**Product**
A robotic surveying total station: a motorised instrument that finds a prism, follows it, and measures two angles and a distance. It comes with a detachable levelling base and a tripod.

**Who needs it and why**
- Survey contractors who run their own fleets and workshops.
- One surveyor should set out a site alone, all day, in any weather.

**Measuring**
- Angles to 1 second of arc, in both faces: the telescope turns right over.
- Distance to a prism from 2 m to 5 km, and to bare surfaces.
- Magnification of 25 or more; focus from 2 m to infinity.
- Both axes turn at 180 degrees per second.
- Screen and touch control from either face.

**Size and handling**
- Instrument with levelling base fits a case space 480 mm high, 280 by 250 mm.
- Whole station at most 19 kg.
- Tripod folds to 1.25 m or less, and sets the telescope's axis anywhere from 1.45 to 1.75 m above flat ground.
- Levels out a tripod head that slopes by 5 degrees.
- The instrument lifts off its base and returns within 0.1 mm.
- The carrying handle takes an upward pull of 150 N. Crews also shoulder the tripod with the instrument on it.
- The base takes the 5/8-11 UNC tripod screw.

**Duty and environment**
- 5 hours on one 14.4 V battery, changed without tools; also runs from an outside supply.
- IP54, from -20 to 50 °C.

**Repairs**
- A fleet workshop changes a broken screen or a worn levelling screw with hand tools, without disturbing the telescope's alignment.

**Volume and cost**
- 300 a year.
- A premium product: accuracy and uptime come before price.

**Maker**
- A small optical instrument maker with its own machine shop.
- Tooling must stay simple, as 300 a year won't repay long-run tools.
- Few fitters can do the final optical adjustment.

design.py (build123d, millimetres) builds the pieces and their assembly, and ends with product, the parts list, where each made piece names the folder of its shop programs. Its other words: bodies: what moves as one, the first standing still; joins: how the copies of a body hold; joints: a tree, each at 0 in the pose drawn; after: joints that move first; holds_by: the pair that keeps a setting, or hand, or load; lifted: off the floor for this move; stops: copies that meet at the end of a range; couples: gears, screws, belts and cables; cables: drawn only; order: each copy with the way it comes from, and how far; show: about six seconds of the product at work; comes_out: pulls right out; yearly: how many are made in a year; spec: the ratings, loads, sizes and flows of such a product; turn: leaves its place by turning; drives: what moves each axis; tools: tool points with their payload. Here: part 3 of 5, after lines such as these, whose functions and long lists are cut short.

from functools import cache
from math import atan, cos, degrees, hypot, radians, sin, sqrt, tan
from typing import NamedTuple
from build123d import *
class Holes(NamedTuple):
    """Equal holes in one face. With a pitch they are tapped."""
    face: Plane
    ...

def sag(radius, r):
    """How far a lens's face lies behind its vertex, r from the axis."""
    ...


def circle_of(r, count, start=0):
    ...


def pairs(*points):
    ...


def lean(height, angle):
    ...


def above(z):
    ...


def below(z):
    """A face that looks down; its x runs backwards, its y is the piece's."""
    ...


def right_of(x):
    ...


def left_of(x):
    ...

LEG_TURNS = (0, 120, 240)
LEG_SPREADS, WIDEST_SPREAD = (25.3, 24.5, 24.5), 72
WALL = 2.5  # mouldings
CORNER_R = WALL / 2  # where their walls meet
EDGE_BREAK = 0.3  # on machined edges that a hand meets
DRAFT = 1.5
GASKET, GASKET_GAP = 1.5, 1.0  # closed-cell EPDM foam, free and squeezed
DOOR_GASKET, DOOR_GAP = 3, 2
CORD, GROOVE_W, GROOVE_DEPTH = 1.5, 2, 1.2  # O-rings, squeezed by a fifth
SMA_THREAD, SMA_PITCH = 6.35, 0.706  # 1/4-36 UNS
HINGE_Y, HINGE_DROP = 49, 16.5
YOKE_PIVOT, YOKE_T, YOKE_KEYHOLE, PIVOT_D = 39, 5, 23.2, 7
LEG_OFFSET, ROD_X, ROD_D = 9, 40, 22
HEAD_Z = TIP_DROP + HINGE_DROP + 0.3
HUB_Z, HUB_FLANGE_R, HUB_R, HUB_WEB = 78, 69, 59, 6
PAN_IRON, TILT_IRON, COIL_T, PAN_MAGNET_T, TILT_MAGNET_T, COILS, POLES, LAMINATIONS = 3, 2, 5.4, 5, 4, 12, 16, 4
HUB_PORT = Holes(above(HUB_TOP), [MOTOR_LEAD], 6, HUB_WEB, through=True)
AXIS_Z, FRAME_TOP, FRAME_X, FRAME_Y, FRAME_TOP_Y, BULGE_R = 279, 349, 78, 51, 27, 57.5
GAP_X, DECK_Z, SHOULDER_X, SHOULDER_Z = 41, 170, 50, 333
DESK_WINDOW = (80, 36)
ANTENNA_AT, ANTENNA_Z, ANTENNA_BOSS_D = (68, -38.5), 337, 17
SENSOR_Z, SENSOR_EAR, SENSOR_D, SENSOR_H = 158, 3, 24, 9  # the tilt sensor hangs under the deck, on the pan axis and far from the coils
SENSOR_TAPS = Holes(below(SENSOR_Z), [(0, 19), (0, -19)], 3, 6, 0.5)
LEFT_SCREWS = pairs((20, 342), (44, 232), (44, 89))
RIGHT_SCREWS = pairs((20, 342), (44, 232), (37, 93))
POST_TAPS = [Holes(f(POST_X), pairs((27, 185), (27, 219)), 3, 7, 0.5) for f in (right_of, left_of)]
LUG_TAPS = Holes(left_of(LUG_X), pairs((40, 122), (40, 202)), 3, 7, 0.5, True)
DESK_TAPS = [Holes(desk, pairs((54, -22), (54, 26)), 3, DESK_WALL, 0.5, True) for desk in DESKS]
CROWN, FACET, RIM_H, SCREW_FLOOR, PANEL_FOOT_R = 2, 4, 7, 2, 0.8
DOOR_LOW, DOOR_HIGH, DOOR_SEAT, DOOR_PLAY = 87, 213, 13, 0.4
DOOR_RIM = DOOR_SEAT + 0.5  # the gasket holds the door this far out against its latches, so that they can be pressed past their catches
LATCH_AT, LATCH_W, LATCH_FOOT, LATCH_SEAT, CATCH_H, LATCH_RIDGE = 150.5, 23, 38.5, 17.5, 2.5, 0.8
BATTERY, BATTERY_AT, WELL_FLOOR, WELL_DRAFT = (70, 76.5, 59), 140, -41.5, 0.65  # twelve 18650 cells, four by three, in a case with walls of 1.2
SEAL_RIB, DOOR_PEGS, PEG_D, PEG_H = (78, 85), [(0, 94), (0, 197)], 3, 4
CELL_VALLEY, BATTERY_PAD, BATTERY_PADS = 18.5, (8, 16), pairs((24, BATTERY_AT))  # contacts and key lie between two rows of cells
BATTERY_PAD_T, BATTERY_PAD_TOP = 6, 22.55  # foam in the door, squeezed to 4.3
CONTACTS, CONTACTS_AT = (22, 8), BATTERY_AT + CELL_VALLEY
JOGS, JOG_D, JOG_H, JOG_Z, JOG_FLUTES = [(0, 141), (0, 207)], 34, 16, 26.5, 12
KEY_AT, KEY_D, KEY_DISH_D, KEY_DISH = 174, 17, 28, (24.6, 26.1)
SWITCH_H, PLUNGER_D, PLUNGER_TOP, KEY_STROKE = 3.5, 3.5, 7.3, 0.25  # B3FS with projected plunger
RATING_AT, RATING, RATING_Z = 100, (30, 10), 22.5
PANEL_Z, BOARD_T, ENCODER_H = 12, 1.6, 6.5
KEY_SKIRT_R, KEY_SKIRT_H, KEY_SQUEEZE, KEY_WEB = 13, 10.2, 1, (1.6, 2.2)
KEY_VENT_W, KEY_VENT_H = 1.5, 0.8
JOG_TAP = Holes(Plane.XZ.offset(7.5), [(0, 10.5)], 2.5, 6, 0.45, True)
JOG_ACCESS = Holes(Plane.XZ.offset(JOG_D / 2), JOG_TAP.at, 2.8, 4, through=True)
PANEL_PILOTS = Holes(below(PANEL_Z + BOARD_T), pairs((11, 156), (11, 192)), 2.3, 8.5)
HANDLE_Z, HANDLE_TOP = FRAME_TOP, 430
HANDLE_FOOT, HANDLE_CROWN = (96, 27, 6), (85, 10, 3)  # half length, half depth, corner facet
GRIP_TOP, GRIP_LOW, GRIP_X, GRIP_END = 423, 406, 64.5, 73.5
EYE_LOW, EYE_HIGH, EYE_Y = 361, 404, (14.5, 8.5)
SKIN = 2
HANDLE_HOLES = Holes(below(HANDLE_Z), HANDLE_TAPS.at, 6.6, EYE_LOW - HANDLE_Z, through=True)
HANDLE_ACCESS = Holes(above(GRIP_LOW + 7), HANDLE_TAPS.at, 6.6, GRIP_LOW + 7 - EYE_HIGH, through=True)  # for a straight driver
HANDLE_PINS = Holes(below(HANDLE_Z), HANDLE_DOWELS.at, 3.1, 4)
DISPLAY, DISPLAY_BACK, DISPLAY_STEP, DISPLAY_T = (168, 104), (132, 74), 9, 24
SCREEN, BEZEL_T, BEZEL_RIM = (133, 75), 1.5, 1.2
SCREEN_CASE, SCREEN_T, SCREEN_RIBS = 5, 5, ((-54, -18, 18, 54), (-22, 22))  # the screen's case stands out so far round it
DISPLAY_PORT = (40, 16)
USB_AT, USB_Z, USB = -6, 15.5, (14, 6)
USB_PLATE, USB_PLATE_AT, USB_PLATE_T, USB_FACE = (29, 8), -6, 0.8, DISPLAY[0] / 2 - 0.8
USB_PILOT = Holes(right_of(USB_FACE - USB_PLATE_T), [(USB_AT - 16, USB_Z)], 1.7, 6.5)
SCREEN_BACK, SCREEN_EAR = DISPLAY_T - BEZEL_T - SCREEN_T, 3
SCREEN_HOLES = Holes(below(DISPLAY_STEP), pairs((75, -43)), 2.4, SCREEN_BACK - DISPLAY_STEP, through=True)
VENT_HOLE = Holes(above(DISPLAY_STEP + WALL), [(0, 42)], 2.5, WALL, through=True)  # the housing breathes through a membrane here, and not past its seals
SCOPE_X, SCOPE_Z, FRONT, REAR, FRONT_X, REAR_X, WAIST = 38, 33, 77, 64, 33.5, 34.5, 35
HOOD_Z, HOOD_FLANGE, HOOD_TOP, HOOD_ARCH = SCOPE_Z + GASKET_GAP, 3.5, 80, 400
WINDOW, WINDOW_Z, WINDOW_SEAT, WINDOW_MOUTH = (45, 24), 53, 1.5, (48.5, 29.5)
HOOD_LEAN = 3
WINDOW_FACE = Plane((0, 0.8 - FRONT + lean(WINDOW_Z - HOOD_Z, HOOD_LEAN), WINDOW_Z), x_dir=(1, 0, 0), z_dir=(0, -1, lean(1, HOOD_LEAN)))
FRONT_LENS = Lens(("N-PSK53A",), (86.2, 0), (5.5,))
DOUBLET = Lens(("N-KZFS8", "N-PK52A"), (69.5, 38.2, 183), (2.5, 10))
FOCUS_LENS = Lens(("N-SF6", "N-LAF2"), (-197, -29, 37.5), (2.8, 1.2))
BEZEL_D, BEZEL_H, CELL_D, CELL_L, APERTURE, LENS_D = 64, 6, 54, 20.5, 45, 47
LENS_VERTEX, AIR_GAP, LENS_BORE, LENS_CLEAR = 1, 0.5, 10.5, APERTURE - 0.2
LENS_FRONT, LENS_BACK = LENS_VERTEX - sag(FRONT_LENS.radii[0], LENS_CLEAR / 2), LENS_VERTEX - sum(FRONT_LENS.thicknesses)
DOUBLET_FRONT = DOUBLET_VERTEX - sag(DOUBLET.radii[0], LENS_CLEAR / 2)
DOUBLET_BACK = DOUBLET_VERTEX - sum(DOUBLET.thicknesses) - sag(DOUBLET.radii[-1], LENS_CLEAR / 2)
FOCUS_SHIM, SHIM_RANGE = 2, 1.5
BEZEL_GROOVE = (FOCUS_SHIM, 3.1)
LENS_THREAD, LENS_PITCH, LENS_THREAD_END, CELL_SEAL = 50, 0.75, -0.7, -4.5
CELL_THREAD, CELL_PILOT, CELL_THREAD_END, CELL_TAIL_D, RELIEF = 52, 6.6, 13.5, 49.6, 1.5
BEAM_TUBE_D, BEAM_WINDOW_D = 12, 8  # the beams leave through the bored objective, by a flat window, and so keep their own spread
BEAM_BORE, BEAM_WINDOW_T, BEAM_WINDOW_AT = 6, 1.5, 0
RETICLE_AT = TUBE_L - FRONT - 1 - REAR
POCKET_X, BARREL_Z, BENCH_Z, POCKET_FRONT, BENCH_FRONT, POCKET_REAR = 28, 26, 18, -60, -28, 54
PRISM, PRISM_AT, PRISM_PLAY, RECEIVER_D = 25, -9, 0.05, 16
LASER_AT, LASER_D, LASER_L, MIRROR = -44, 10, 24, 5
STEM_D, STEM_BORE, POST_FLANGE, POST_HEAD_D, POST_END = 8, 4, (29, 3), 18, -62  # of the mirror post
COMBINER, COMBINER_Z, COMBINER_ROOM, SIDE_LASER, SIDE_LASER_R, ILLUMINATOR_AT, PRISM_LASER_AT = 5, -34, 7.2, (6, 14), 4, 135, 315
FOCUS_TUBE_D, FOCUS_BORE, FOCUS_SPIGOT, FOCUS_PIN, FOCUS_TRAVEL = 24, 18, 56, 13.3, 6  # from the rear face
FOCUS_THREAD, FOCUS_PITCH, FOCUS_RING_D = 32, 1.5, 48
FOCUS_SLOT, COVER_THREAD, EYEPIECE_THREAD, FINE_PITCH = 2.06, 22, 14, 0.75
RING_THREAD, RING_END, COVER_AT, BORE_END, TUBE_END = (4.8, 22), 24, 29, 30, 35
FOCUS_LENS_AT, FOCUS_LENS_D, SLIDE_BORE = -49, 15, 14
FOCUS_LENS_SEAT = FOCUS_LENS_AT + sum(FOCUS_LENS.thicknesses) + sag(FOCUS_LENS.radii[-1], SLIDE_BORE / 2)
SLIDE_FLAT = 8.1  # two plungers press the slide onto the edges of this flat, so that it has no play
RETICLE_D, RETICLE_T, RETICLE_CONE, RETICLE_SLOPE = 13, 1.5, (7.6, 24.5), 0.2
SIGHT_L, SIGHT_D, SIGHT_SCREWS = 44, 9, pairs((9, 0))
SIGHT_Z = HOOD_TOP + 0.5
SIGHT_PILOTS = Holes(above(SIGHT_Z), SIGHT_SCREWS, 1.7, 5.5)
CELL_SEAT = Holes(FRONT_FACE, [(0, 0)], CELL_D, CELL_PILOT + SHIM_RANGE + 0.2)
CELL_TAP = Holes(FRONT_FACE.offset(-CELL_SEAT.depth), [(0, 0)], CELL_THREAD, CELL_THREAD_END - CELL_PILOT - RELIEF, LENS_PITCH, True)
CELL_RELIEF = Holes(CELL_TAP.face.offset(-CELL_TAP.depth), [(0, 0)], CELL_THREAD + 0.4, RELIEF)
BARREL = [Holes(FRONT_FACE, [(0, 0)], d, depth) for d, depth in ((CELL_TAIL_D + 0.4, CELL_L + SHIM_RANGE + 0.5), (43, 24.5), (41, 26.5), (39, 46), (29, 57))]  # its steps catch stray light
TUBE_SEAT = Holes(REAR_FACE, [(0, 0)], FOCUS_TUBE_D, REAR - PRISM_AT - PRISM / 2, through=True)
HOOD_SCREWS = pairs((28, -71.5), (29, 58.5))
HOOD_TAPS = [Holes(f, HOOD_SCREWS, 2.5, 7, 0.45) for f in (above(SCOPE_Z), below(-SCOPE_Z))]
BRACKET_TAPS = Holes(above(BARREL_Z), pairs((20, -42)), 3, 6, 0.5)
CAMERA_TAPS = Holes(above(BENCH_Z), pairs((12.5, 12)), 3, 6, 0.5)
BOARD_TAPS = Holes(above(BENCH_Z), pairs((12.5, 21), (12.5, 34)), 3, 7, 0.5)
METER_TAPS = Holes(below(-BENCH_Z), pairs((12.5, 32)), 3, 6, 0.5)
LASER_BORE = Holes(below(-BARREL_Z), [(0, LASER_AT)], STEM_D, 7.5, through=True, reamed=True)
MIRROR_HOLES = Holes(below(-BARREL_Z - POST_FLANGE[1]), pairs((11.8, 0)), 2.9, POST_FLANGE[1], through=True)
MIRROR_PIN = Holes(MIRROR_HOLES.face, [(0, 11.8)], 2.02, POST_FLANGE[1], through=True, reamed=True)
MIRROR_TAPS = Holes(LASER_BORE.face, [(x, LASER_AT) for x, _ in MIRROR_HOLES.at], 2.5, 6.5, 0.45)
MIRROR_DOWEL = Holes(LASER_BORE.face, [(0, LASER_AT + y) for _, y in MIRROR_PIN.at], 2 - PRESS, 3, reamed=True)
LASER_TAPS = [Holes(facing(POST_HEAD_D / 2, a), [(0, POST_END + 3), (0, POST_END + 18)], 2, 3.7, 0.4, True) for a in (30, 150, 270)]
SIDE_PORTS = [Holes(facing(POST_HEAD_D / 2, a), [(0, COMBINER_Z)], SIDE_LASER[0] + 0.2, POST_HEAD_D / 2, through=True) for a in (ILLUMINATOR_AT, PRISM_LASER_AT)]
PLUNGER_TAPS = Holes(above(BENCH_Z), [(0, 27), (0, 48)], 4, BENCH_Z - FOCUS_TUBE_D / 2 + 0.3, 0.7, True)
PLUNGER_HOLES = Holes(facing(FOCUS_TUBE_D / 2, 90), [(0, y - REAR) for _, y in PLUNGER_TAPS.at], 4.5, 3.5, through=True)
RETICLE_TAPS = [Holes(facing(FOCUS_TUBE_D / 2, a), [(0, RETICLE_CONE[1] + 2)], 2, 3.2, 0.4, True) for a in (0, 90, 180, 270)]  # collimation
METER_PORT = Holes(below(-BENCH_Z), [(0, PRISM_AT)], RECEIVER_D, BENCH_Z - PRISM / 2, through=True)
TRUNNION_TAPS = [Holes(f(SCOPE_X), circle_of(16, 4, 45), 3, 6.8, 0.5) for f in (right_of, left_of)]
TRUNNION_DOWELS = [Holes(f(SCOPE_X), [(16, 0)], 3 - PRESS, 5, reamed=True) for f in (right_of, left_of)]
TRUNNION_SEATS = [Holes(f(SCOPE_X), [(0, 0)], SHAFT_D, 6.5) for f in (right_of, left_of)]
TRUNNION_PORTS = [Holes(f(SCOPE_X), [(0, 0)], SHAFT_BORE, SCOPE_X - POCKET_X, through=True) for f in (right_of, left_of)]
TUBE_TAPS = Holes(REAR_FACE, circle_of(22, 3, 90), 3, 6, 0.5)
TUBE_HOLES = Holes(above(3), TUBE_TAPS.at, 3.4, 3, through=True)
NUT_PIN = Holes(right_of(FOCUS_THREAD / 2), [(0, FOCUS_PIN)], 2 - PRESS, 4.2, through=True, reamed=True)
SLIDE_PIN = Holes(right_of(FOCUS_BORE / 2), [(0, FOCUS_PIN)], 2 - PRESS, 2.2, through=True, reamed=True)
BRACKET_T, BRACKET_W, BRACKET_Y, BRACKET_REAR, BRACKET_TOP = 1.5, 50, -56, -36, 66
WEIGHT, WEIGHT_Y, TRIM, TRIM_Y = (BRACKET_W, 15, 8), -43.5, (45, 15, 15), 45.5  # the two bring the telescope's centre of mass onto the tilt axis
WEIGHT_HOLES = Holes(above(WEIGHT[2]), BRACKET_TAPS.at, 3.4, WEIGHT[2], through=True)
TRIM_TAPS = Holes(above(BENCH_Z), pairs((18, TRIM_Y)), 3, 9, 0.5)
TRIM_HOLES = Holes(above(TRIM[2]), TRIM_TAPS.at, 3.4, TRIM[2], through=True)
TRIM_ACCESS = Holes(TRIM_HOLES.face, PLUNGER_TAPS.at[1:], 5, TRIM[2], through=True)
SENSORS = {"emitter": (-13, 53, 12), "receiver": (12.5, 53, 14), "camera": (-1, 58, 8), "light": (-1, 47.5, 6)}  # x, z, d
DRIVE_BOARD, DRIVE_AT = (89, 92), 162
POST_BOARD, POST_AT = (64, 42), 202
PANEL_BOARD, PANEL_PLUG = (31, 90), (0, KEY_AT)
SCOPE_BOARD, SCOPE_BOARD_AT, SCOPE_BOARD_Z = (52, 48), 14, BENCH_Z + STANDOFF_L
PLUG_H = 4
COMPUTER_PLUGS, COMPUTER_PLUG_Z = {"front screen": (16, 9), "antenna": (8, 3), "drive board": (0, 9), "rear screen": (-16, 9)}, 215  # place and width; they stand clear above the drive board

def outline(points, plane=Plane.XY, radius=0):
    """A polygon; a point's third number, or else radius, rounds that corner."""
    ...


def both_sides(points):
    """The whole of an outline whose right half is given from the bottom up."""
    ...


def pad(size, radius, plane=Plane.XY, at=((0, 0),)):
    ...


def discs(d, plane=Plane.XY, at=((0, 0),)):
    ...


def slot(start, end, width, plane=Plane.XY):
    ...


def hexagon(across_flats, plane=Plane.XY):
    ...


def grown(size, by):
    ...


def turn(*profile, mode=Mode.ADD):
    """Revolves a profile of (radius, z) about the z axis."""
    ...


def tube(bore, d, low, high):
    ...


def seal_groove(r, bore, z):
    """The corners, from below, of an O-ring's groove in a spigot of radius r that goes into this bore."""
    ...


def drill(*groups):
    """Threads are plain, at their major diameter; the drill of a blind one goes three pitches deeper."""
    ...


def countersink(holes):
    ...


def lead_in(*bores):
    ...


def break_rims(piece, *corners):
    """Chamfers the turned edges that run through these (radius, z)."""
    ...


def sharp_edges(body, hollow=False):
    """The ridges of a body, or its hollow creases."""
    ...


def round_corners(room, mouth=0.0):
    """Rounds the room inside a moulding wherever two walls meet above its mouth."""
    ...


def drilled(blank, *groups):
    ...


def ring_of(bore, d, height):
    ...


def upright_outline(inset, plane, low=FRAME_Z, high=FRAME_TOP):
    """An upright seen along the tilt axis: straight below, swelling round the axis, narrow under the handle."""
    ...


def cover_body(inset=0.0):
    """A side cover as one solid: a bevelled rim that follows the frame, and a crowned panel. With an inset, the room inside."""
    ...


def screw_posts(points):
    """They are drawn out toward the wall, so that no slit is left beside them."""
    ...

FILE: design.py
def cover_outside(screws, low):
    """The solid cover with the wells of its screws. Above this height the panel's foot is rounded into the rim."""
    with BuildPart() as body:
        add(cover_body())
        extrude(discs(6.2, above(SCREW_FLOOR), screws), 20, taper=-1, mode=Mode.SUBTRACT)
        fillet([edge for edge in sharp_edges(body, hollow=True) if (edge @ 0.5).Y > low and (edge @ 0.5).Z > SCREW_FLOOR + 0.5], PANEL_FOOT_R)
    return body.part


def screw_collars(points):
    """Adds the collars that limit the gasket's squeeze, and opens them for the screws."""
    extrude(discs(8, at=points), -GASKET_GAP)
    extrude(discs(3.4, at=points), SCREW_FLOOR, both=True, mode=Mode.SUBTRACT)


@cache
def make_knob_cover():
    middle, board = LEFT_SCREWS[2:4], above(PANEL_Z + BOARD_T)
    with BuildPart() as room:
        add(cover_body(WALL))
        round_corners(room)
        add(screw_posts(middle), mode=Mode.SUBTRACT)
        extrude(discs(5.6, board, PANEL_PILOTS.at), 15, taper=-1, mode=Mode.SUBTRACT)
        extrude(discs(12, board.offset(ENCODER_H + GROOVE_DEPTH), JOGS), 5, taper=-DRAFT, mode=Mode.SUBTRACT)  # seats of the knobs' seals
        round_corners(room)
        add(screw_posts([at for at in LEFT_SCREWS if at not in middle]), mode=Mode.SUBTRACT)
        extrude(discs(2 * KEY_SKIRT_R + 2, board.offset(KEY_SKIRT_H - KEY_SQUEEZE), [(0, KEY_AT)]), 5, taper=-DRAFT, mode=Mode.SUBTRACT)  # seat of the key
    with BuildPart() as cover:
        add(cover_outside(LEFT_SCREWS, LEFT_SCREWS[-1][1]))
        add(room.part, mode=Mode.SUBTRACT)
        screw_collars(LEFT_SCREWS)
        extrude(discs(7.4, above(20), JOGS), 10, taper=1, mode=Mode.SUBTRACT)
        extrude(discs(KEY_D + 0.6, above(20), [(0, KEY_AT)]), 10, taper=1, mode=Mode.SUBTRACT)
        with Locations((0, KEY_AT, sum(KEY_DISH) / 2)):
            Cone(KEY_D / 2, KEY_DISH_D / 2, KEY_DISH[1] - KEY_DISH[0], mode=Mode.SUBTRACT)
        extrude(pad(grown(RATING, 0.3), 1.3, above(RATING_Z), [(0, RATING_AT)]), 5, mode=Mode.SUBTRACT)
        drill(PANEL_PILOTS)
    return cover.part


def battery_well(grow):
    with BuildPart() as well:
        size, floor = grown(BATTERY[:2], 0.3 + grow), WELL_FLOOR - grow
        rise = DOOR_SEAT + 1 - floor
        extrude(pad(grown(size, lean(rise, WELL_DRAFT)), 3 + grow, below(DOOR_SEAT + 1), [(0, BATTERY_AT)]), rise, taper=WELL_DRAFT)
        fillet(well.edges().group_by(Axis.Z)[0], CORNER_R + grow)
    return well.part


def door_space(grow):
    """All that lies outward of the battery door's seat."""
    low, high, seat = DOOR_LOW - grow, DOOR_HIGH + grow, DOOR_SEAT - max(grow, 0)
    with BuildPart() as space:
        extrude(outline([(low, seat), (high, seat), (high + lean(20, DRAFT), seat + 20), (low - lean(20, DRAFT), seat + 20)], Plane.YZ), 60, both=True)
        if not grow:
            fillet(space.edges().filter_by(Axis.X).group_by(Axis.Z)[0], 2 * DOOR_PLAY)
    return space.part


@cache
def make_battery_cover():
    with BuildPart() as room:
        add(cover_body(WALL))
        add([battery_well(WALL - 0.5), door_space(WALL)], mode=Mode.SUBTRACT)
        round_corners(room)
        add(screw_posts(RIGHT_SCREWS), mode=Mode.SUBTRACT)
    with BuildPart() as cover:
        add(cover_outside(RIGHT_SCREWS, RIGHT_SCREWS[2][1]))
        add(battery_well(WALL - 0.5))
        for hollow in (room.part, door_space(0), battery_well(0)):
            add(hollow, mode=Mode.SUBTRACT)
        screw_collars(RIGHT_SCREWS)
        extrude(pad(grown(CONTACTS, 0.1), 0, above(WELL_FLOOR), [(0, CONTACTS_AT)]), -WALL, mode=Mode.SUBTRACT)
        extrude(pad((2, LATCH_W + 1), 0, at=pairs((FRAME_Y, LATCH_AT))), CATCH_H, mode=Mode.SUBTRACT)  # catches for the latches
        extrude(discs(PEG_D, above(DOOR_SEAT), DOOR_PEGS), PEG_H, taper=1)
        extrude(discs(PEG_D - 2 * lean(PEG_H, 1), above(DOOR_SEAT + PEG_H), DOOR_PEGS), 1.6, taper=30)
        extrude(pad((40, 1.6), 0, above(WELL_FLOOR), [(0, BATTERY_AT - CELL_VALLEY)]), 3, taper=1)  # keeps a reversed battery out
    return cover.part


def door_body(inset):
    length, middle = DOOR_HIGH - DOOR_LOW - 2 * (DOOR_PLAY + inset), (DOOR_HIGH + DOOR_LOW) / 2
    with BuildPart() as body:
        extrude(pad((120, length), 0, above(DOOR_RIM), [(0, middle)]), 20, taper=1)
        add(cover_body(inset), mode=Mode.INTERSECT)
        notches = pad(grown((20, LATCH_W + 1), inset), 0, below(30), pairs((LATCH_FOOT + 9.5, LATCH_AT)))
        extrude(notches, 30 - LATCH_SEAT + inset, taper=1, mode=Mode.SUBTRACT)
    return body.part


@cache
def make_battery_door():
    with BuildPart() as ribs:
        seal = above(DOOR_SEAT + DOOR_GAP)
        extrude(pad(grown(SEAL_RIB, -0.3), 4.5, below(DOOR_SEAT + DOOR_GAP + 15), [(0, BATTERY_AT)]), 15, taper=0.7)
        extrude(pad(grown(SEAL_RIB, -1.8), 3, seal, [(0, BATTERY_AT)]), 15, taper=0.7, mode=Mode.SUBTRACT)
        extrude(discs(PEG_D + 3, below(DOOR_RIM + 15), DOOR_PEGS), 14.7, taper=1)
        extrude(discs(PEG_D + 0.2, above(DOOR_SEAT), DOOR_PEGS), 15, taper=0.7, mode=Mode.SUBTRACT)
        extrude(discs(PEG_D + 1.6, above(DOOR_RIM), DOOR_PEGS), 2, taper=30, mode=Mode.SUBTRACT)
        add(door_body(WALL / 2), mode=Mode.INTERSECT)
    with BuildPart() as room:
        add(door_body(WALL))
        round_corners(room, DOOR_RIM)
    with BuildPart() as door:
        add(door_body(0))
        add(room.part, mode=Mode.SUBTRACT)
        add(ribs.part)
    return door.part


def make_door_latch():
    side, crest = FRAME_Y, FRAME_Y + 2 + LATCH_RIDGE
    finger_ridge = [(side + 2, 4), (crest, 4.3), (crest, 5.3), (side + 2, 6.2)]
    hook = [(side + 0.3, 0.3), (side + 2, 0.3), *finger_ridge, (side + 2, 8, 3), (45.5, LATCH_SEAT + 2.2, 3), (LATCH_FOOT, LATCH_SEAT + 2), (LATCH_FOOT, LATCH_SEAT + 0.04),
            (44.5, LATCH_SEAT - 0.03, 1), (side, 7.3, 1), (side, CATCH_H), (side - 0.85, CATCH_H), (side - 0.85, CATCH_H - 0.5)]
    with BuildPart() as latch:
        extrude(outline(hook, Plane.XZ), LATCH_W, both=True)
        extrude(pad((LATCH_W, 60), 0, left_of(-crest)), 20, taper=1, mode=Mode.INTERSECT)
    return latch.part


def make_door_gasket():
    with BuildPart() as gasket:
        extrude(pad(grown(SEAL_RIB, 0.2), 5), DOOR_GASKET)
        extrude(pad(grown(SEAL_RIB, -2.9), 2.5), DOOR_GASKET, mode=Mode.SUBTRACT)
    return gasket.part


def make_side_gasket():
    with BuildPart() as gasket:
        extrude(upright_outline(0.1, Plane.XY), GASKET)
        extrude(upright_outline(2.9, Plane.XY), GASKET, mode=Mode.SUBTRACT)
    return gasket.part


def block_of(size, radius, height):
    with BuildPart() as block:
        extrude(pad(size, radius), height)
    return block.part


def make_rating_plate():
    return block_of(RATING, 1, 0.5)


def make_battery():
    top = BATTERY[2]
    with BuildPart() as battery:
        extrude(pad(BATTERY[1:], 8, Plane.YZ, [(0, top / 2)]), BATTERY[0] / 2, both=True)
        fillet(battery.edges().filter_by(Axis.X, reverse=True), 1.5)
        extrude(pad((42, 2.6), 0, at=[(0, -CELL_VALLEY)]), 3.5, mode=Mode.SUBTRACT)
        extrude(outline(both_sides([(1.5, top), (2.5, top + 4.4)]), Plane.YZ), 13, both=True)  # finger and thumb draw it out by this rib
    return battery.part


def make_battery_pad():
    return block_of(BATTERY_PAD, 2, BATTERY_PAD_T)


def make_battery_contacts():
    with BuildPart() as block:
        extrude(pad(CONTACTS, 0), 0.5 - WALL)
        extrude(pad(grown(CONTACTS, 2.5), 1, above(0.5 - WALL)), -2)
    return block.part


def jog_shaft_section(play, plane):
    with BuildSketch(plane) as sketch:  # 6 mm shaft with a flat, 4.5 across
        Circle(3 + play)
        with Locations((0, -4.5 - play)):
            Rectangle(8, 6, mode=Mode.SUBTRACT)
    return sketch.sketch


@cache
def jog_knob_moulding():
    r, face, roof = JOG_D / 2, JOG_H - 0.4, JOG_H - WALL
    with BuildPart() as knob:
        turn((r - 2.8, 0), (r, 0), (r - lean(JOG_H, DRAFT), JOG_H, 0.8), (r - 2.4, JOG_H), (r - 2.8, face), (0, face), (0, 1), (4.8, 1), (5, roof), (r - 3.2, roof, 1))
        extrude(discs(10, at=circle_of(r + 4.3, JOG_FLUTES, 180 / JOG_FLUTES)), JOG_H, taper=-DRAFT, mode=Mode.SUBTRACT)
        extrude(pad((5.2, 5), 0.5, below(roof), [(0, -5)]), 5.7, taper=1)  # boss of the set screw
        with Locations((0, -9.3, face + 11.2)):  # finger dimple
            Sphere(12, mode=Mode.SUBTRACT)
        extrude(jog_shaft_section(0.13, Plane.XY), roof - 1, taper=0.55, mode=Mode.SUBTRACT)
    return knob.part


def make_jog_knob():
    return drilled(jog_knob_moulding(), JOG_ACCESS, JOG_TAP)


def make_jog_encoder():
    with BuildPart() as body:
        extrude(pad((12, 12), 1), ENCODER_H)
        tube(6.04, 7, ENCODER_H, 12)
    return body.part


def make_jog_shaft():
    knob = JOG_Z - PANEL_Z - BOARD_T
    with BuildPart() as shaft:
        tube(0, 6, ENCODER_H, knob + 12)
        extrude(pad((8, 6), 0, above(knob + 1), [(0, -4.5)]), 11, mode=Mode.SUBTRACT)
    return shaft.part


def key_vents():
    """Two channels across the skirt's foot let the air under the key breathe into the housing."""
    return pad((2 * KEY_SKIRT_R + 2, KEY_VENT_W), 0)


def make_trigger_key():
    r, socket, skirt, (under, over) = KEY_D / 2, PLUNGER_D / 2 - 0.04, KEY_SKIRT_R, KEY_WEB
    with BuildPart() as key:  # its skirt stands on the board and seals on the cover, a thin web lets it move, its stem grips the switch's plunger
        turn((skirt - 2.2, 0), (skirt, 0), (skirt - 0.1, KEY_SKIRT_H), (skirt - 2.1, KEY_SKIRT_H), (skirt - 2.2, over), (r + 0.1, over), (r - 0.1, 14, 1.5), (0, 14.6), (0, PLUNGER_TOP),
             (socket, PLUNGER_TOP), (socket, 4.4), (2.8, 4.4), (3, 11.5), (r - 1.5, 11.5), (r - 1.3, under), (skirt - 2.2, under))
        extrude(key_vents(), KEY_VENT_H, taper=DRAFT, mode=Mode.SUBTRACT)
    return key.part


def make_trigger_switch():
    return drilled(block_of((6, 6), 0.5, SWITCH_H), Holes(above(SWITCH_H), [(0, 0)], PLUNGER_D + 0.06, 2 + KEY_STROKE))


# ---- Handle
def handle_body(inset):
    """The handle's outer form: a tapering bridge with facetted corners, which are round under the cover."""
    def section(z):
        x, y, facet = (a + (b - a) * (z - HANDLE_Z) / (HANDLE_TOP - HANDLE_Z) for a, b in zip(HANDLE_FOOT, HANDLE_CROWN))
        x, y, facet = x - inset, y - inset, facet - 0.55 * inset
        return outline(both_sides([(x - facet, -y), (x, facet - y), (x, y - facet), (x - facet, y)]), above(z), SKIN if inset else 0)
    with BuildPart() as body:
        loft([section(HANDLE_Z), section(HANDLE_TOP - inset)], ruled=True)
        fillet(body.edges().group_by(Axis.Z)[-1], 3 - inset)
    return body.part


def grip_field(grow=0.0):
    """Where the handle shows between the ends of its cover."""
    return outline(both_sides([(FRAME_X + 0.2 + grow, HANDLE_Z - 1), (GRIP_END + grow, GRIP_TOP + grow, 4)]), Plane.XZ)


def handle_eye(plane):
    return outline(both_sides([(EYE_Y[0], EYE_LOW), (EYE_Y[1], EYE_HIGH)]), plane, 3.5)


def grip_groove():
    """Lightens the grip under its cover."""
    with BuildPart() as groove:
        extrude(pad((77, 9), 4, above(GRIP_LOW + 4), pairs((40.5, 0))), 50)
        fillet(groove.edges().group_by(Axis.Z)[0], 3)
    return groove.part


@cache
def handle_casting():
    opening = both_sides([(SHOULDER_X - 0.5, HANDLE_Z - 1), (56, 358.5, 4), (GRIP_X + 0.5, 360, 4), (GRIP_X, GRIP_LOW, 6)])
    with BuildPart() as handle:
        add(handle_body(0))
        extrude(grip_field(), 40, both=True, mode=Mode.INTERSECT)
        add(handle_body(SKIN + 0.1))
        extrude(outline(opening, Plane.XZ), 40, both=True, mode=Mode.SUBTRACT)
        rims = [e for e in handle.edges() if all(abs((e @ t).X) < GRIP_X + 3 and (e @ t).Z < GRIP_LOW + 1 for t in (0, 1)) and abs((e @ 0.5).Y) > 5]
        fillet(rims, 3.5)
        extrude(handle_eye(Plane.YZ), 100, both=True, mode=Mode.SUBTRACT)
        add(grip_groove(), mode=Mode.SUBTRACT)
    return handle.part


def make_handle():
    return drilled(handle_casting(), HANDLE_HOLES, HANDLE_ACCESS, HANDLE_PINS)


@cache
def make_handle_cover():
    with BuildPart() as cover:
        add(handle_body(0))
        add(handle_body(SKIN), mode=Mode.SUBTRACT)
        extrude(grip_field(0.2), 40, both=True, mode=Mode.SUBTRACT)
        extrude(handle_eye(Plane.YZ), 100, both=True, mode=Mode.SUBTRACT)
        split(bisect_by=above(HANDLE_Z + 0.8))
    return cover.part


def make_antenna_base():
    r = ANTENNA_BOSS_D / 2
    with BuildPart() as base:
        turn((2, -6), (3.5, -6), (4, -5.5), (4, -1.5), (3.4, -1.5), (3.4, 0), (r, 0), (r, 5, 1), (3, 5), (3, 1), (2, 1))
    return base.part


def make_antenna_socket():
    with BuildPart() as socket:  # SMA jack, with the sleeve of its pigtail
        turn((0, -13), (1.9, -13), (1.9, -4), (2.97, -4), (2.97, 0), (0, 0))
        extrude(hexagon(8), 5)
        tube(0, SMA_THREAD, 5, 10)
    return socket.part


def make_antenna():
    with BuildPart() as whip:
        turn((SMA_THREAD / 2, 0), (4.1, 0), (3.5, 23, 3), (0, 23), (0, 6), (SMA_THREAD / 2, 6))
    return whip.part


# ---- Displays
def display_body(inset):
    with BuildPart() as body:
        extrude(pad(grown(DISPLAY, -inset * 1.5), 7 - inset, below(DISPLAY_T)), DISPLAY_T - DISPLAY_STEP - inset, taper=3)
        fillet(body.edges().group_by(Axis.Z)[0], 3.5 - inset)
        extrude(pad(grown(DISPLAY_BACK, 1.5 - inset), 8 - inset, below(DISPLAY_STEP + inset)), DISPLAY_STEP, taper=9)
        step = body.faces().filter_by(Plane.XY).sort_by(Axis.Z)[1]
        fillet(step.inner_wires()[0].edges(), CORNER_R + inset)
        if inset:
            fillet(body.edges().group_by(Axis.Z)[0], CORNER_R)
    return body.part


def screen_ribs():
    """Their lower step carries the screen, their riser locates it, and their top carries the bezel."""
    top = DISPLAY_T - BEZEL_T
    with BuildPart() as ribs:
        for angle, edge, places in zip((0, 90), reversed(SCREEN), SCREEN_RIBS):
            for start, z, width in ((edge / 2, top - SCREEN_T, 1.3), (edge / 2 + SCREEN_CASE + 0.3, top, 1.4)):
                at = [(x, side * (start + 10)) for x in places for side in (-1, 1)]
                extrude(pad((width, 20), 0, below(z).rotated((0, 0, angle)), at), z - DISPLAY_STEP, taper=-0.7)
    return ribs.part


def usb_recess():
    return pad(grown(USB_PLATE, 0.2), 3.2, USB_PILOT.face, [(USB_AT + USB_PLATE_AT, USB_Z)])


@cache
def make_display_housing():
    with BuildPart() as room:
        add(display_body(WALL))
        add(screen_ribs(), mode=Mode.SUBTRACT)
        extrude(discs(5, below(SCREEN_BACK), SCREEN_HOLES.at), SCREEN_HOLES.depth, taper=-1, mode=Mode.SUBTRACT)  # bosses of the screen's and the socket's screws
        extrude(pad((8, 4.8), 0.5, above(DISPLAY_STEP), [(USB_FACE - 5, USB_PILOT.at[0][0])]), USB_Z + 2.5 - DISPLAY_STEP, taper=0.7, mode=Mode.SUBTRACT)
    with BuildPart() as housing:
        add(display_body(0))
        add(room.part, mode=Mode.SUBTRACT)
        extrude(pad(grown(DISPLAY, -BEZEL_RIM), 7 - BEZEL_RIM, above(DISPLAY_T)), -BEZEL_T, mode=Mode.SUBTRACT)
        extrude(pad(DISPLAY_PORT, 4), WALL, mode=Mode.SUBTRACT)
        extrude(discs(7, at=DESK_TAPS[0].at), -GASKET_GAP)  # collars that limit the gasket's squeeze
        extrude(discs(3.4, at=DESK_TAPS[0].at), WALL, both=True, mode=Mode.SUBTRACT)
        extrude(pad(USB, 2, right_of(DISPLAY[0] / 2), [(USB_AT, USB_Z)]), -6, mode=Mode.SUBTRACT)
        extrude(usb_recess(), 2, mode=Mode.SUBTRACT)
        drill(USB_PILOT, SCREEN_HOLES, VENT_HOLE)
    return housing.part


def make_display_bezel():
    with BuildPart() as bezel:
        extrude(pad(grown(DISPLAY, -BEZEL_RIM - 0.2), 6.8 - BEZEL_RIM), BEZEL_T)
        extrude(pad(grown(SCREEN, 0.2), 0.5), BEZEL_T, mode=Mode.SUBTRACT)
    return bezel.part


def make_touchscreen():
    with BuildPart() as screen:
        extrude(pad(SCREEN, 0.4), BEZEL_T)
        extrude(pad(grown(SCREEN, SCREEN_CASE), 2), -SCREEN_T)
        for x, y in SCREEN_HOLES.at:  # tapped ears
            extrude(slot((0.9 * x, 0.9 * y), (x, y), 5.5, above(-SCREEN_T)), SCREEN_EAR)
        extrude(discs(2, at=SCREEN_HOLES.at), -SCREEN_T, mode=Mode.SUBTRACT)
    return screen.part


def make_usb_socket():
    with BuildPart() as socket:
        extrude(pad(grown(USB, -0.05), 2), -7)
        extrude(pad(USB_PLATE, 3, at=[(USB_PLATE_AT, 0)]), -USB_PLATE_T)
        extrude(discs(2.4, at=[(USB_PILOT.at[0][0] - USB_AT, 0)]), -USB_PLATE_T, mode=Mode.SUBTRACT)
        extrude(pad((7, 2), 0.5), -5, mode=Mode.SUBTRACT)  # micro USB B
    return socket.part

def make_display_gasket():
    with BuildPart() as gasket:
        extrude(pad(DISPLAY_BACK, 6.5), GASKET)
        extrude(pad(grown(DESK_WINDOW, 6), 8), GASKET, mode=Mode.SUBTRACT)
        extrude(discs(7.2, at=DESK_TAPS[0].at), GASKET, mode=Mode.SUBTRACT)
    return gasket.part


# ---- Telescope
def scope_outline(inset, plane, corner=4.0):
    front, rear = (FRONT_X - inset, inset - FRONT, corner), (REAR_X - inset, REAR - inset, corner)
    return outline(both_sides([front, (SCOPE_X - inset, -WAIST, 60), (SCOPE_X - inset, WAIST, 60), rear]), plane)


def bay(front, rear, plane, half=POCKET_X, radius=5.5, x=0):
    return pad((2 * half, rear - front), radius, plane, [(x, (front + rear) / 2)])


@cache
def make_telescope_body():
    with BuildPart() as body:
        extrude(scope_outline(0, Plane.XY), SCOPE_Z, both=True)
        chamfer(body.edges().filter_by(Plane.XY), EDGE_BREAK)
        for side in (1, -1):  # the bays under both covers, and the cable ways between them
            extrude(bay(POCKET_FRONT, POCKET_REAR, above(side * BARREL_Z)), side * 20, mode=Mode.SUBTRACT)
            extrude(bay(BENCH_FRONT, POCKET_REAR, above(side * BENCH_Z)), side * 20, mode=Mode.SUBTRACT)
            extrude(bay(-20, 38, Plane.XY, 5, 4.5, side * (POCKET_X - 5)), BENCH_Z, both=True, mode=Mode.SUBTRACT)
        seat, corner = Plane((0, PRISM_AT, -PRISM / 2)), PRISM / 2 - 2.5  # its walls locate the splitter, its corners are relieved
        extrude(pad(grown((PRISM, PRISM), PRISM_PLAY), 0, seat), 40, mode=Mode.SUBTRACT)
        extrude(discs(9, seat, pairs((corner, -corner), (corner, corner))), 40, mode=Mode.SUBTRACT)
        drill(CELL_SEAT, CELL_TAP, CELL_RELIEF, *BARREL, TUBE_SEAT, TUBE_TAPS, *HOOD_TAPS, BRACKET_TAPS, CAMERA_TAPS, BOARD_TAPS, METER_TAPS, PLUNGER_TAPS, TRIM_TAPS,
              LASER_BORE, MIRROR_TAPS, MIRROR_DOWEL, METER_PORT, *TRUNNION_SEATS, *TRUNNION_PORTS, *TRUNNION_TAPS, *TRUNNION_DOWELS)
        lead_in(CELL_SEAT, *TRUNNION_SEATS)
    return body.part


@cache
def hood_body(inset):
    """A telescope cover as one solid: an arched dome, fluted at the corners for its screws."""
    with BuildPart() as hood:
        extrude(scope_outline(0.8 + inset, above(HOOD_Z), 10 - inset), 50, taper=HOOD_LEAN)
        extrude(discs(2 * (HOOD_ARCH - inset), Plane.YZ, [(0, HOOD_TOP - HOOD_ARCH)]), 50, both=True, mode=Mode.INTERSECT)
        fillet(hood.faces().sort_by(Axis.Z)[-1].edges(), 7 - inset)
        if not inset:
            extrude(scope_outline(0, above(HOOD_Z)), HOOD_FLANGE, taper=DRAFT)
        for x, y in HOOD_SCREWS:
            outward = (x + 9 * x / abs(x), y + 9 * y / abs(y))
            depth = 90 - HOOD_Z - (-1 if inset else HOOD_FLANGE)
            extrude(slot((x, y), outward, 5.6 + 2 * lean(depth, 2) + 1.6 * inset, below(90)), depth, taper=2, mode=Mode.SUBTRACT)
    return hood.part


def hood_shell():
    add(hood_body(0))
    add(hood_body(WALL), mode=Mode.SUBTRACT)
    extrude(discs(5, above(HOOD_Z), HOOD_SCREWS), -GASKET_GAP)  # collars that limit the gasket's squeeze
    extrude(discs(2.9, above(HOOD_Z), HOOD_SCREWS), HOOD_FLANGE, both=True, mode=Mode.SUBTRACT)


@cache
def make_upper_hood():
    with BuildPart() as hood:
        hood_shell()
        loft([pad(WINDOW_MOUTH, 5, WINDOW_FACE.offset(0.1)), *(pad(grown(WINDOW, 0.2), 4.2, WINDOW_FACE.offset(-depth)) for depth in (1, WINDOW_SEAT))], ruled=True, mode=Mode.SUBTRACT)
        extrude(pad(grown(WINDOW, -1.5), 3, WINDOW_FACE.reverse()), WALL + 0.2, taper=6, mode=Mode.SUBTRACT)
    return hood.part


@cache
def make_lower_hood():
    with BuildPart() as hood:
        hood_shell()
        extrude(pad((26, 12), 3, above(HOOD_TOP - 1)), SIGHT_Z - HOOD_TOP + 1, taper=DRAFT)
        extrude(discs(5.2, below(HOOD_TOP - 1), SIGHT_SCREWS), 5.5, taper=DRAFT)
        drill(SIGHT_PILOTS)
    return hood.part


def make_hood_gasket():
    with BuildPart() as gasket:
        extrude(scope_outline(0.3, Plane.XY), GASKET)
        extrude(scope_outline(4, Plane.XY, 21), GASKET, mode=Mode.SUBTRACT)
        extrude(discs(5.2, at=HOOD_SCREWS), GASKET, mode=Mode.SUBTRACT)
    return gasket.part


def make_sight():
    axis = [(0, SIGHT_D / 2 + 0.5)]
    with BuildPart() as sight:
        extrude(pad((25, 10), 3), 2)
        extrude(pad((SIGHT_D, SIGHT_D), 3, Plane.XZ, axis), SIGHT_L / 2, both=True)
        extrude(discs(6.1, Plane.XZ, axis), SIGHT_L / 2, both=True, mode=Mode.SUBTRACT)
        extrude(discs(2.6, at=SIGHT_SCREWS), 2, mode=Mode.SUBTRACT)
    return sight.part


def make_search_window():
    return block_of(WINDOW, 4, 1)


def make_lens_cell():
    """Its pilot centres it, and its thread draws the bezel onto the focus shim."""
    r, spigot, thread, screw, tail, (low, high) = BEZEL_D / 2, CELL_D / 2 - 0.02, LENS_THREAD / 2, CELL_THREAD / 2, CELL_TAIL_D / 2, BEZEL_GROOVE
    seat, relief = LENS_D / 2 + 0.02, LENS_THREAD_END - RELIEF
    with BuildPart() as cell:
        turn((APERTURE / 2, -CELL_L), (tail - 0.5, -CELL_L), (tail, 0.5 - CELL_L), (tail, -CELL_THREAD_END), (screw - 0.5, -CELL_THREAD_END), (screw, 0.5 - CELL_THREAD_END),
             (screw, -CELL_PILOT - RELIEF), (screw - 0.6, -CELL_PILOT - RELIEF), (screw - 0.6, -CELL_PILOT),
             (spigot - 0.4, -CELL_PILOT), (spigot, 0.4 - CELL_PILOT), *seal_groove(spigot, CELL_D, CELL_SEAL), (spigot, low),
             (r - 0.5, low), (r - 0.5, high), (r, high + 0.5), (r, BEZEL_H, 1.2), (r - 2.5, BEZEL_H), (r - 3, BEZEL_H - 1.5), (r - 5, BEZEL_H - 1.5),
             (thread + 0.5, 3), (thread, 2.8), (thread, LENS_THREAD_END), (thread + 0.2, LENS_THREAD_END), (thread + 0.2, relief), (seat, relief), (seat, DOUBLET_BACK), (APERTURE / 2, DOUBLET_BACK))
        break_rims(cell, (r - 0.5, low), (r - 2.5, BEZEL_H))
    return cell.part


def make_focus_shim():
    return ring_of(CELL_D + 0.1, BEZEL_D, FOCUS_SHIM)


def make_lens_spacer():
    return ring_of(LENS_CLEAR, LENS_D - 0.04, LENS_BACK - DOUBLET_FRONT)


def make_lens_ring():
    with BuildPart() as ring:
        turn((APERTURE / 2, LENS_FRONT), (LENS_THREAD / 2, LENS_FRONT), (LENS_THREAD / 2, 2.5), (APERTURE / 2 + 1, 2.5), (APERTURE / 2, 1))
        extrude(pad((60, 2), 0, above(1.5)), 1, mode=Mode.SUBTRACT)  # spanner slots
    return ring.part


def lens_of(lens, d, clear, bore=0):
    """It looks along z from its front vertex. Its rims are ground flat outside the clear diameter."""
    faces = ((0, lens.radii[0]), (-sum(lens.thicknesses), lens.radii[-1]))
    rims = [vertex - sag(radius, clear / 2) for vertex, radius in faces]
    with BuildPart() as body:
        with BuildSketch(Plane.XZ):
            with BuildLine():
                for (vertex, radius), rim in zip(faces, rims):
                    if radius:
                        TangentArc((0, vertex), (clear / 2, rim), tangent=(1, 0))
                    Line((clear / 2 if radius else 0, rim), (d / 2, rim))
                Line(*((d / 2, rim) for rim in rims))
                Line(*((0, vertex) for vertex, _ in faces))
            make_face()
        revolve(axis=Axis.Z)
        if bore:
            Hole(bore / 2)
    return body.part


def make_objective():
    return lens_of(FRONT_LENS, LENS_D, LENS_CLEAR, LENS_BORE)


def make_objective_doublet():
    return lens_of(DOUBLET, LENS_D, LENS_CLEAR, LENS_BORE)


def make_focus_lens():
    return lens_of(FOCUS_LENS, FOCUS_LENS_D - 0.05, SLIDE_BORE)


def make_beam_tube():
    """It keeps the outgoing beams' stray light from the receivers. It is cemented in the front lens only, and its titanium grows as that glass does, within 1e-6 / K."""
    r, collar, bore, seat = LENS_BORE / 2 - 0.08, BEAM_TUBE_D / 2, BEAM_BORE / 2, BEAM_WINDOW_D / 2 + 0.03
    end, shoulder, mouth = STEM_D / 2 + SHIM_RANGE + 0.5 - FRONT - LASER_AT, LENS_VERTEX - sag(FRONT_LENS.radii[0], LENS_BORE / 2), BEAM_WINDOW_AT + 2
    with BuildPart() as liner:
        turn((bore, end), (bore + 1.5, end), (bore + 1.5, LENS_BACK - 0.7), (r, LENS_BACK), (r, shoulder), (collar, shoulder),
             (collar, mouth - 0.3), (collar - 0.3, mouth), (seat, mouth), (seat, BEAM_WINDOW_AT), (bore, BEAM_WINDOW_AT))
    return liner.part


def mirror_post_blank():
    """The laser lies in its head and shines up the stem, through the combiner; the side lasers are aimed in their ports, then cemented."""
    r, head, room, flange, under, tip = STEM_D / 2 - 0.015, POST_HEAD_D / 2, LASER_D / 2 + 0.5, POST_FLANGE[0] / 2, -BARREL_Z - POST_FLANGE[1], 1.5 - MIRROR / 2
    seat, roof = COMBINER_Z + COMBINER / 2, POST_END + LASER_L
    with BuildPart() as post:
        turn((room, POST_END), (head, POST_END), (head, under), (flange, under), (flange, -BARREL_Z), (r, -BARREL_Z), (r, tip - 0.3), (r - 0.3, tip),
             (STEM_BORE / 2, tip), (STEM_BORE / 2, seat), (COMBINER_ROOM / 2, seat), (COMBINER_ROOM / 2, roof), (room, roof))
    return post.part


def make_mirror_post():
    """A slot in the tip squares the mirror."""
    with BuildPart() as post:
        add(mirror_post_blank())
        extrude(pad((MIRROR + 0.05, 2 * STEM_D), 0, above(-MIRROR / 2)), MIRROR, mode=Mode.SUBTRACT)
        drill(MIRROR_HOLES, MIRROR_PIN, *LASER_TAPS, *SIDE_PORTS)
    return post.part


def make_coupling_mirror():
    half = MIRROR / 2
    with BuildPart() as prism:
        extrude(outline([(-half, -half), (half, -half), (-half, half)], Plane.YZ), half, both=True)
    return prism.part


def make_beam_splitter():
    """Four prisms cemented to a cube; the seams on its sides are the edges of the two coatings."""
    with BuildPart() as cube:
        Box(PRISM, PRISM, PRISM)
        with BuildSketch(right_of(PRISM / 2), left_of(PRISM / 2)):
            for angle in (45, -45):
                Rectangle(2 * PRISM, 0.4, rotation=angle)
        extrude(amount=-0.2, mode=Mode.SUBTRACT)
    return cube.part


def make_focus_tube():
    r, bore, thread = FOCUS_TUBE_D / 2 - 0.02, FOCUS_BORE / 2, COVER_THREAD / 2
    with BuildPart() as barrel:
        turn((bore, -FOCUS_SPIGOT), (r - 0.5, -FOCUS_SPIGOT), (r, 0.5 - FOCUS_SPIGOT), (r, 0), (26, 0), (26, 3), (16.97, 3), (16.97, 4.6), (r, 4.6), (r, COVER_AT),
             (thread - 0.6, COVER_AT), (thread - 0.6, COVER_AT + RELIEF), (thread, COVER_AT + RELIEF), (thread, TUBE_END - 0.5), (thread - 0.5, TUBE_END),
             (EYEPIECE_THREAD / 2, TUBE_END), (EYEPIECE_THREAD / 2, BORE_END), (bore - 0.25, BORE_END), (bore - 0.25, BORE_END - 1), (bore, BORE_END - 1))
        break_rims(barrel, (26, 0), (26, 3), (16.97, 4.6))
        countersink(TUBE_HOLES)
        drill(PLUNGER_HOLES, *RETICLE_TAPS)
        extrude(slot((0, FOCUS_PIN - FOCUS_TRAVEL), (0, FOCUS_PIN + FOCUS_TRAVEL), FOCUS_SLOT, right_of(8)), 5, mode=Mode.SUBTRACT)
    return barrel.part


def make_focus_slide():
    r, seat, back, end = FOCUS_BORE / 2 - 0.02, FOCUS_LENS_D / 2, FOCUS_LENS_SEAT, FOCUS_PIN + 2.5
    with BuildPart() as slide:
        turn((seat, FOCUS_LENS_AT), (r, FOCUS_LENS_AT), (r, end), (SLIDE_BORE / 2, end), (SLIDE_BORE / 2, back), (seat, back))
        split(bisect_by=Plane.XZ.offset(SLIDE_FLAT), keep=Keep.BOTTOM)
        drill(SLIDE_PIN)
    return slide.part


def make_spring_plunger():
    """Its ball touches z = 0, pressed in by 0.3 of its 0.8."""
    with BuildPart() as plunger:
        turn((0, 0.5), (1.5, 0.5), (2, 1), (2, 9.5), (0, 9.5))
        with Locations((0, 0, 1.25)):
            Sphere(1.25)
        extrude(hexagon(2, above(9.5)), -2, mode=Mode.SUBTRACT)
    return plunger.part


def make_reticle_cell():
    """Four screws on its cone shift it, and press it against the end of the tube's bore."""
    (r, start), seat, front, back = RETICLE_CONE, RETICLE_D / 2 + 0.025, RETICLE_AT - 0.3, RETICLE_AT + RETICLE_T
    rim = r + 4 * RETICLE_SLOPE
    with BuildPart() as cell:
        turn((seat, front), (r, front), (r, start), (rim, start + 4), (rim, BORE_END - 0.4), (rim - 0.4, BORE_END), (5, BORE_END), (5, back), (seat, back))
    return cell.part


def make_focus_nut():
    with BuildPart() as nut:
        tube(FOCUS_TUBE_D + 0.02, FOCUS_THREAD, FOCUS_PIN - 2.5, FOCUS_PIN + 2.5)
        drill(NUT_PIN)
    return nut.part


def make_focus_ring():  # damping grease on its journals keeps it set and shuts out water
    r, thread, (low, high), end = FOCUS_RING_D / 2, FOCUS_THREAD / 2, RING_THREAD, RING_END - 0.1
    with BuildPart() as ring:
        turn((17, 3.1), (r - 1, 3.1), (r, 4), (r, end - 2), (r - 2, end), (17, end), (17, high), (thread, high), (thread, low), (17, low))
    return ring.part


def make_reticle_cover():
    """It keeps the focus ring on, and unscrews over the eyepiece to bare the reticle's screws."""
    low, bore, thread = RING_THREAD[1] + 0.2, FOCUS_TUBE_D / 2 + 0.8, COVER_THREAD / 2
    with BuildPart() as cover:
        turn((bore, low), (16.97, low), (16.97, RING_END), (19, RING_END), (19, TUBE_END - 4), (15, TUBE_END), (thread, TUBE_END), (thread, COVER_AT), (bore, COVER_AT))
    return cover.part


def make_eyepiece():
    with BuildPart() as eyepiece:
        turn((0, -3.5), (7, -3.5), (7, 0), (10.3, 0), (10.3, 6.5, 1.5), (6, 6.5), (4, 5), (0, 5))
    return eyepiece.part


def make_sensor_bracket():
    t = BRACKET_T
    side = [(BRACKET_Y, BARREL_Z, 2 * t), (BRACKET_REAR, BARREL_Z), (BRACKET_REAR, BARREL_Z + t), (BRACKET_Y + t, BARREL_Z + t, t), (BRACKET_Y + t, BRACKET_TOP), (BRACKET_Y, BRACKET_TOP)]
    with BuildPart() as bracket:
        extrude(outline(side, Plane.YZ), BRACKET_W / 2, both=True)
        extrude(discs(3.4, BRACKET_TAPS.face, BRACKET_TAPS.at), t, mode=Mode.SUBTRACT)
        for x, z, d in SENSORS.values():
            extrude(discs(d + 0.2, Plane.XZ.offset(-BRACKET_Y), [(x, z)]), -t, mode=Mode.SUBTRACT)
    return bracket.part


def make_balance_weight():
    with BuildPart() as weight:
        extrude(pad(WEIGHT[:2], 0, at=[(0, WEIGHT_Y)]), WEIGHT[2])
        drill(WEIGHT_HOLES)
    return weight.part


def make_trim_weight():
    with BuildPart() as weight:
        extrude(pad(TRIM[:2], 0, at=[(0, TRIM_Y)]), TRIM[2])
        drill(TRIM_HOLES, TRIM_ACCESS)
    return weight.part


def make_barrel_module(d, ahead, behind):
    """A laser, lamp or camera in a round case, with a collar behind z = 0."""
    r = d / 2
    with BuildPart() as module:
        turn((0, -behind), (r, -behind), (r, -1.5), (r + 1, -1.5), (r + 1, 0), (r, 0), (r, ahead), (r - 1, ahead), (r - 1, ahead - 1), (0, ahead - 1))
    return module.part


def make_box_module(size, at, screws):
    """A shielded module on a foot plate."""
    with BuildPart() as module:
        extrude(pad(size[:2], 5, at=[(0, at)]), size[2])
        extrude(bay(at, screws.at[0][1] + 4, Plane.XY, 16.5, 2), 3)
        extrude(discs(3.4, at=screws.at), 3, mode=Mode.SUBTRACT)
        extrude(discs(RECEIVER_D, at=[(0, PRISM_AT)]), 2, mode=Mode.SUBTRACT)
    return module.part


# ---- Boards and sensors
def board(size, at, screws, hole=3.2):
    with BuildPart() as laminate:
        extrude(pad(size, 2, at=[(0, at)]), BOARD_T)
        extrude(discs(hole, at=screws.at), BOARD_T, mode=Mode.SUBTRACT)
    return laminate.part


def make_drive_board():
    return board(DRIVE_BOARD, DRIVE_AT, LUG_TAPS)


def make_power_board():
    return board(POST_BOARD, POST_AT, POST_TAPS[0])


def make_panel_board():
    lugs = Holes(above(BOARD_T), [(x, y + side * 5.6) for x, y in JOGS for side in (-1, 1)], 2.8, BOARD_T, through=True)
    return drilled(board(PANEL_BOARD, KEY_AT, PANEL_PILOTS), lugs)


def make_telescope_board():
    return board(SCOPE_BOARD, SCOPE_BOARD_AT, BOARD_TAPS)


def make_computer():
    with BuildPart() as computer:
        add(board(POST_BOARD, POST_AT, POST_TAPS[1]))
        extrude(pad((42, 26), 1, above(BOARD_T), [(0, POST_AT - 6)]), 5)
        for x, width in COMPUTER_PLUGS.values():
            extrude(pad((width, 4), 0.5, above(BOARD_T), [(x, COMPUTER_PLUG_Z)]), PLUG_H)
    return computer.part


def make_tilt_sensor():
    with BuildPart() as sensor:
        turn((0, 0), (SENSOR_D / 2, 0), (SENSOR_D / 2, SENSOR_H, 1), (0, SENSOR_H))
        extrude(slot(*SENSOR_TAPS.at, 8), SENSOR_EAR)
        extrude(discs(3.4, at=SENSOR_TAPS.at), SENSOR_EAR, mode=Mode.SUBTRACT)
    return sensor.part


# ---- Standard parts
def shank(d, length, tip):
    return (0, -length), (d / 2 - tip[0], -length), (d / 2, tip[1] - length)


@cache
def cap_screw(d, length):
    head, key = {2: (3.8, 1.5), 2.5: (4.5, 2), 3: (5.5, 2.5), 4: (7, 3), 6: (10, 5)}[d]
    with BuildPart() as screw:
        turn(*shank(d, length, (0.12 * d, 0.12 * d)), (d / 2, 0), (head / 2, 0), (head / 2, 0.9 * d), (0.45 * head, d), (0, d))
        extrude(hexagon(key, above(d)), -0.55 * d, mode=Mode.SUBTRACT)
    return screw.part


@cache
def button_screw(d, length):
    head, key = {4: (7.6, 2.5), 6: (10.5, 4)}[d]
    with BuildPart() as screw:
        turn(*shank(d, length, (0.5, 0.5)), (d / 2, 0), (head / 2, 0), (head / 2, 0.08 * d), (0.3 * head, 0.55 * d, 0.1 * d), (0, 0.55 * d))
        extrude(hexagon(key, above(0.55 * d)), -0.4 * d, mode=Mode.SUBTRACT)
    return screw.part


@cache
def sunk_screw(length):
    with BuildPart() as screw:
        turn(*shank(3, length, (0.3, 0.3)), (1.5, -1.86), (3.35, 0), (0, 0))
        extrude(hexagon(2), -1.3, mode=Mode.SUBTRACT)
    return screw.part


@cache
def set_screw(length, d=3):
    with BuildPart() as screw:
        turn(*shank(d, length, (0.12 * d, 0.12 * d)), (d / 2, 0), (0, 0))
        extrude(hexagon({2: 0.9, 2.5: 1.3, 3: 1.5, 4: 2}[d]), -2, mode=Mode.SUBTRACT)
    return screw.part


@cache
def tapping_screw(d, length):
    with BuildPart() as screw:
        turn(*shank(d, length, (0.4 * d, 0.8 * d)), (d / 2, 0), (0.95 * d, 0), (0.95 * d, 0.83 * d, 0.45 * d), (0, 0.83 * d))
        for size in ((d, d / 5), (d / 5, d)):
            extrude(pad(size, 0, above(0.83 * d)), -0.45 * d, mode=Mode.SUBTRACT)
    return screw.part


@cache
def dowel(d, length):
    with BuildPart() as pin:
        turn((0, 0), (0.4 * d, 0), (d / 2, d / 10), (d / 2, length - d / 10), (0.4 * d, length), (0, length))
    return pin.part


@cache
def o_ring(bore):
    with BuildPart() as ring:
        Torus((bore + CORD) / 2, CORD / 2)
    return ring.part


def make_shoulder_screw():
    shoulder = YOKE_T + 0.15
    with BuildPart() as screw:
        turn(*shank(5, 7, (0.5, 0.5)), (2.5, 0), (PIVOT_D / 2, 0), (PIVOT_D / 2, shoulder), (5.5, shoulder), (5.5, shoulder + 2.7, 0.6), (0, shoulder + 2.7))
        extrude(pad((12, 1.2), 0, above(shoulder + 1.4)), 2, mode=Mode.SUBTRACT)
    return screw.part


def make_lock_nut():
    with BuildPart() as nut:
        extrude(hexagon(10), 5.2)
        extrude(discs(9.4), 7)
        extrude(discs(6), 7, mode=Mode.SUBTRACT)
    return nut.part


def make_grommet():
    r, length = HUB_PORT.d / 2, HUB_WEB + PAN_IRON
    with BuildPart() as grommet:
        turn((1.3, -length), (r, -length), (r, 0), (r + 1.5, 0), (r + 1.5, 1.5), (1.3, 1.5))
    return grommet.part


def standoff(length):
    with BuildPart() as post:
        extrude(hexagon(5.5), length)
        extrude(discs(3), -6)
        extrude(discs(3, above(length)), -8, mode=Mode.SUBTRACT)
    return post.part


# ---- Where things stand
HEAD = Pos(0, 0, HEAD_Z)
LEGS = [HEAD * Rot(0, 0, a) * Pos(0, -HINGE_Y, -HINGE_DROP) * Rot(-spread, 0, 0) for a, spread in zip(LEG_TURNS, LEG_SPREADS)]
RODS = [leg * Pos(0, -LEG_OFFSET, 0) for leg in LEGS]
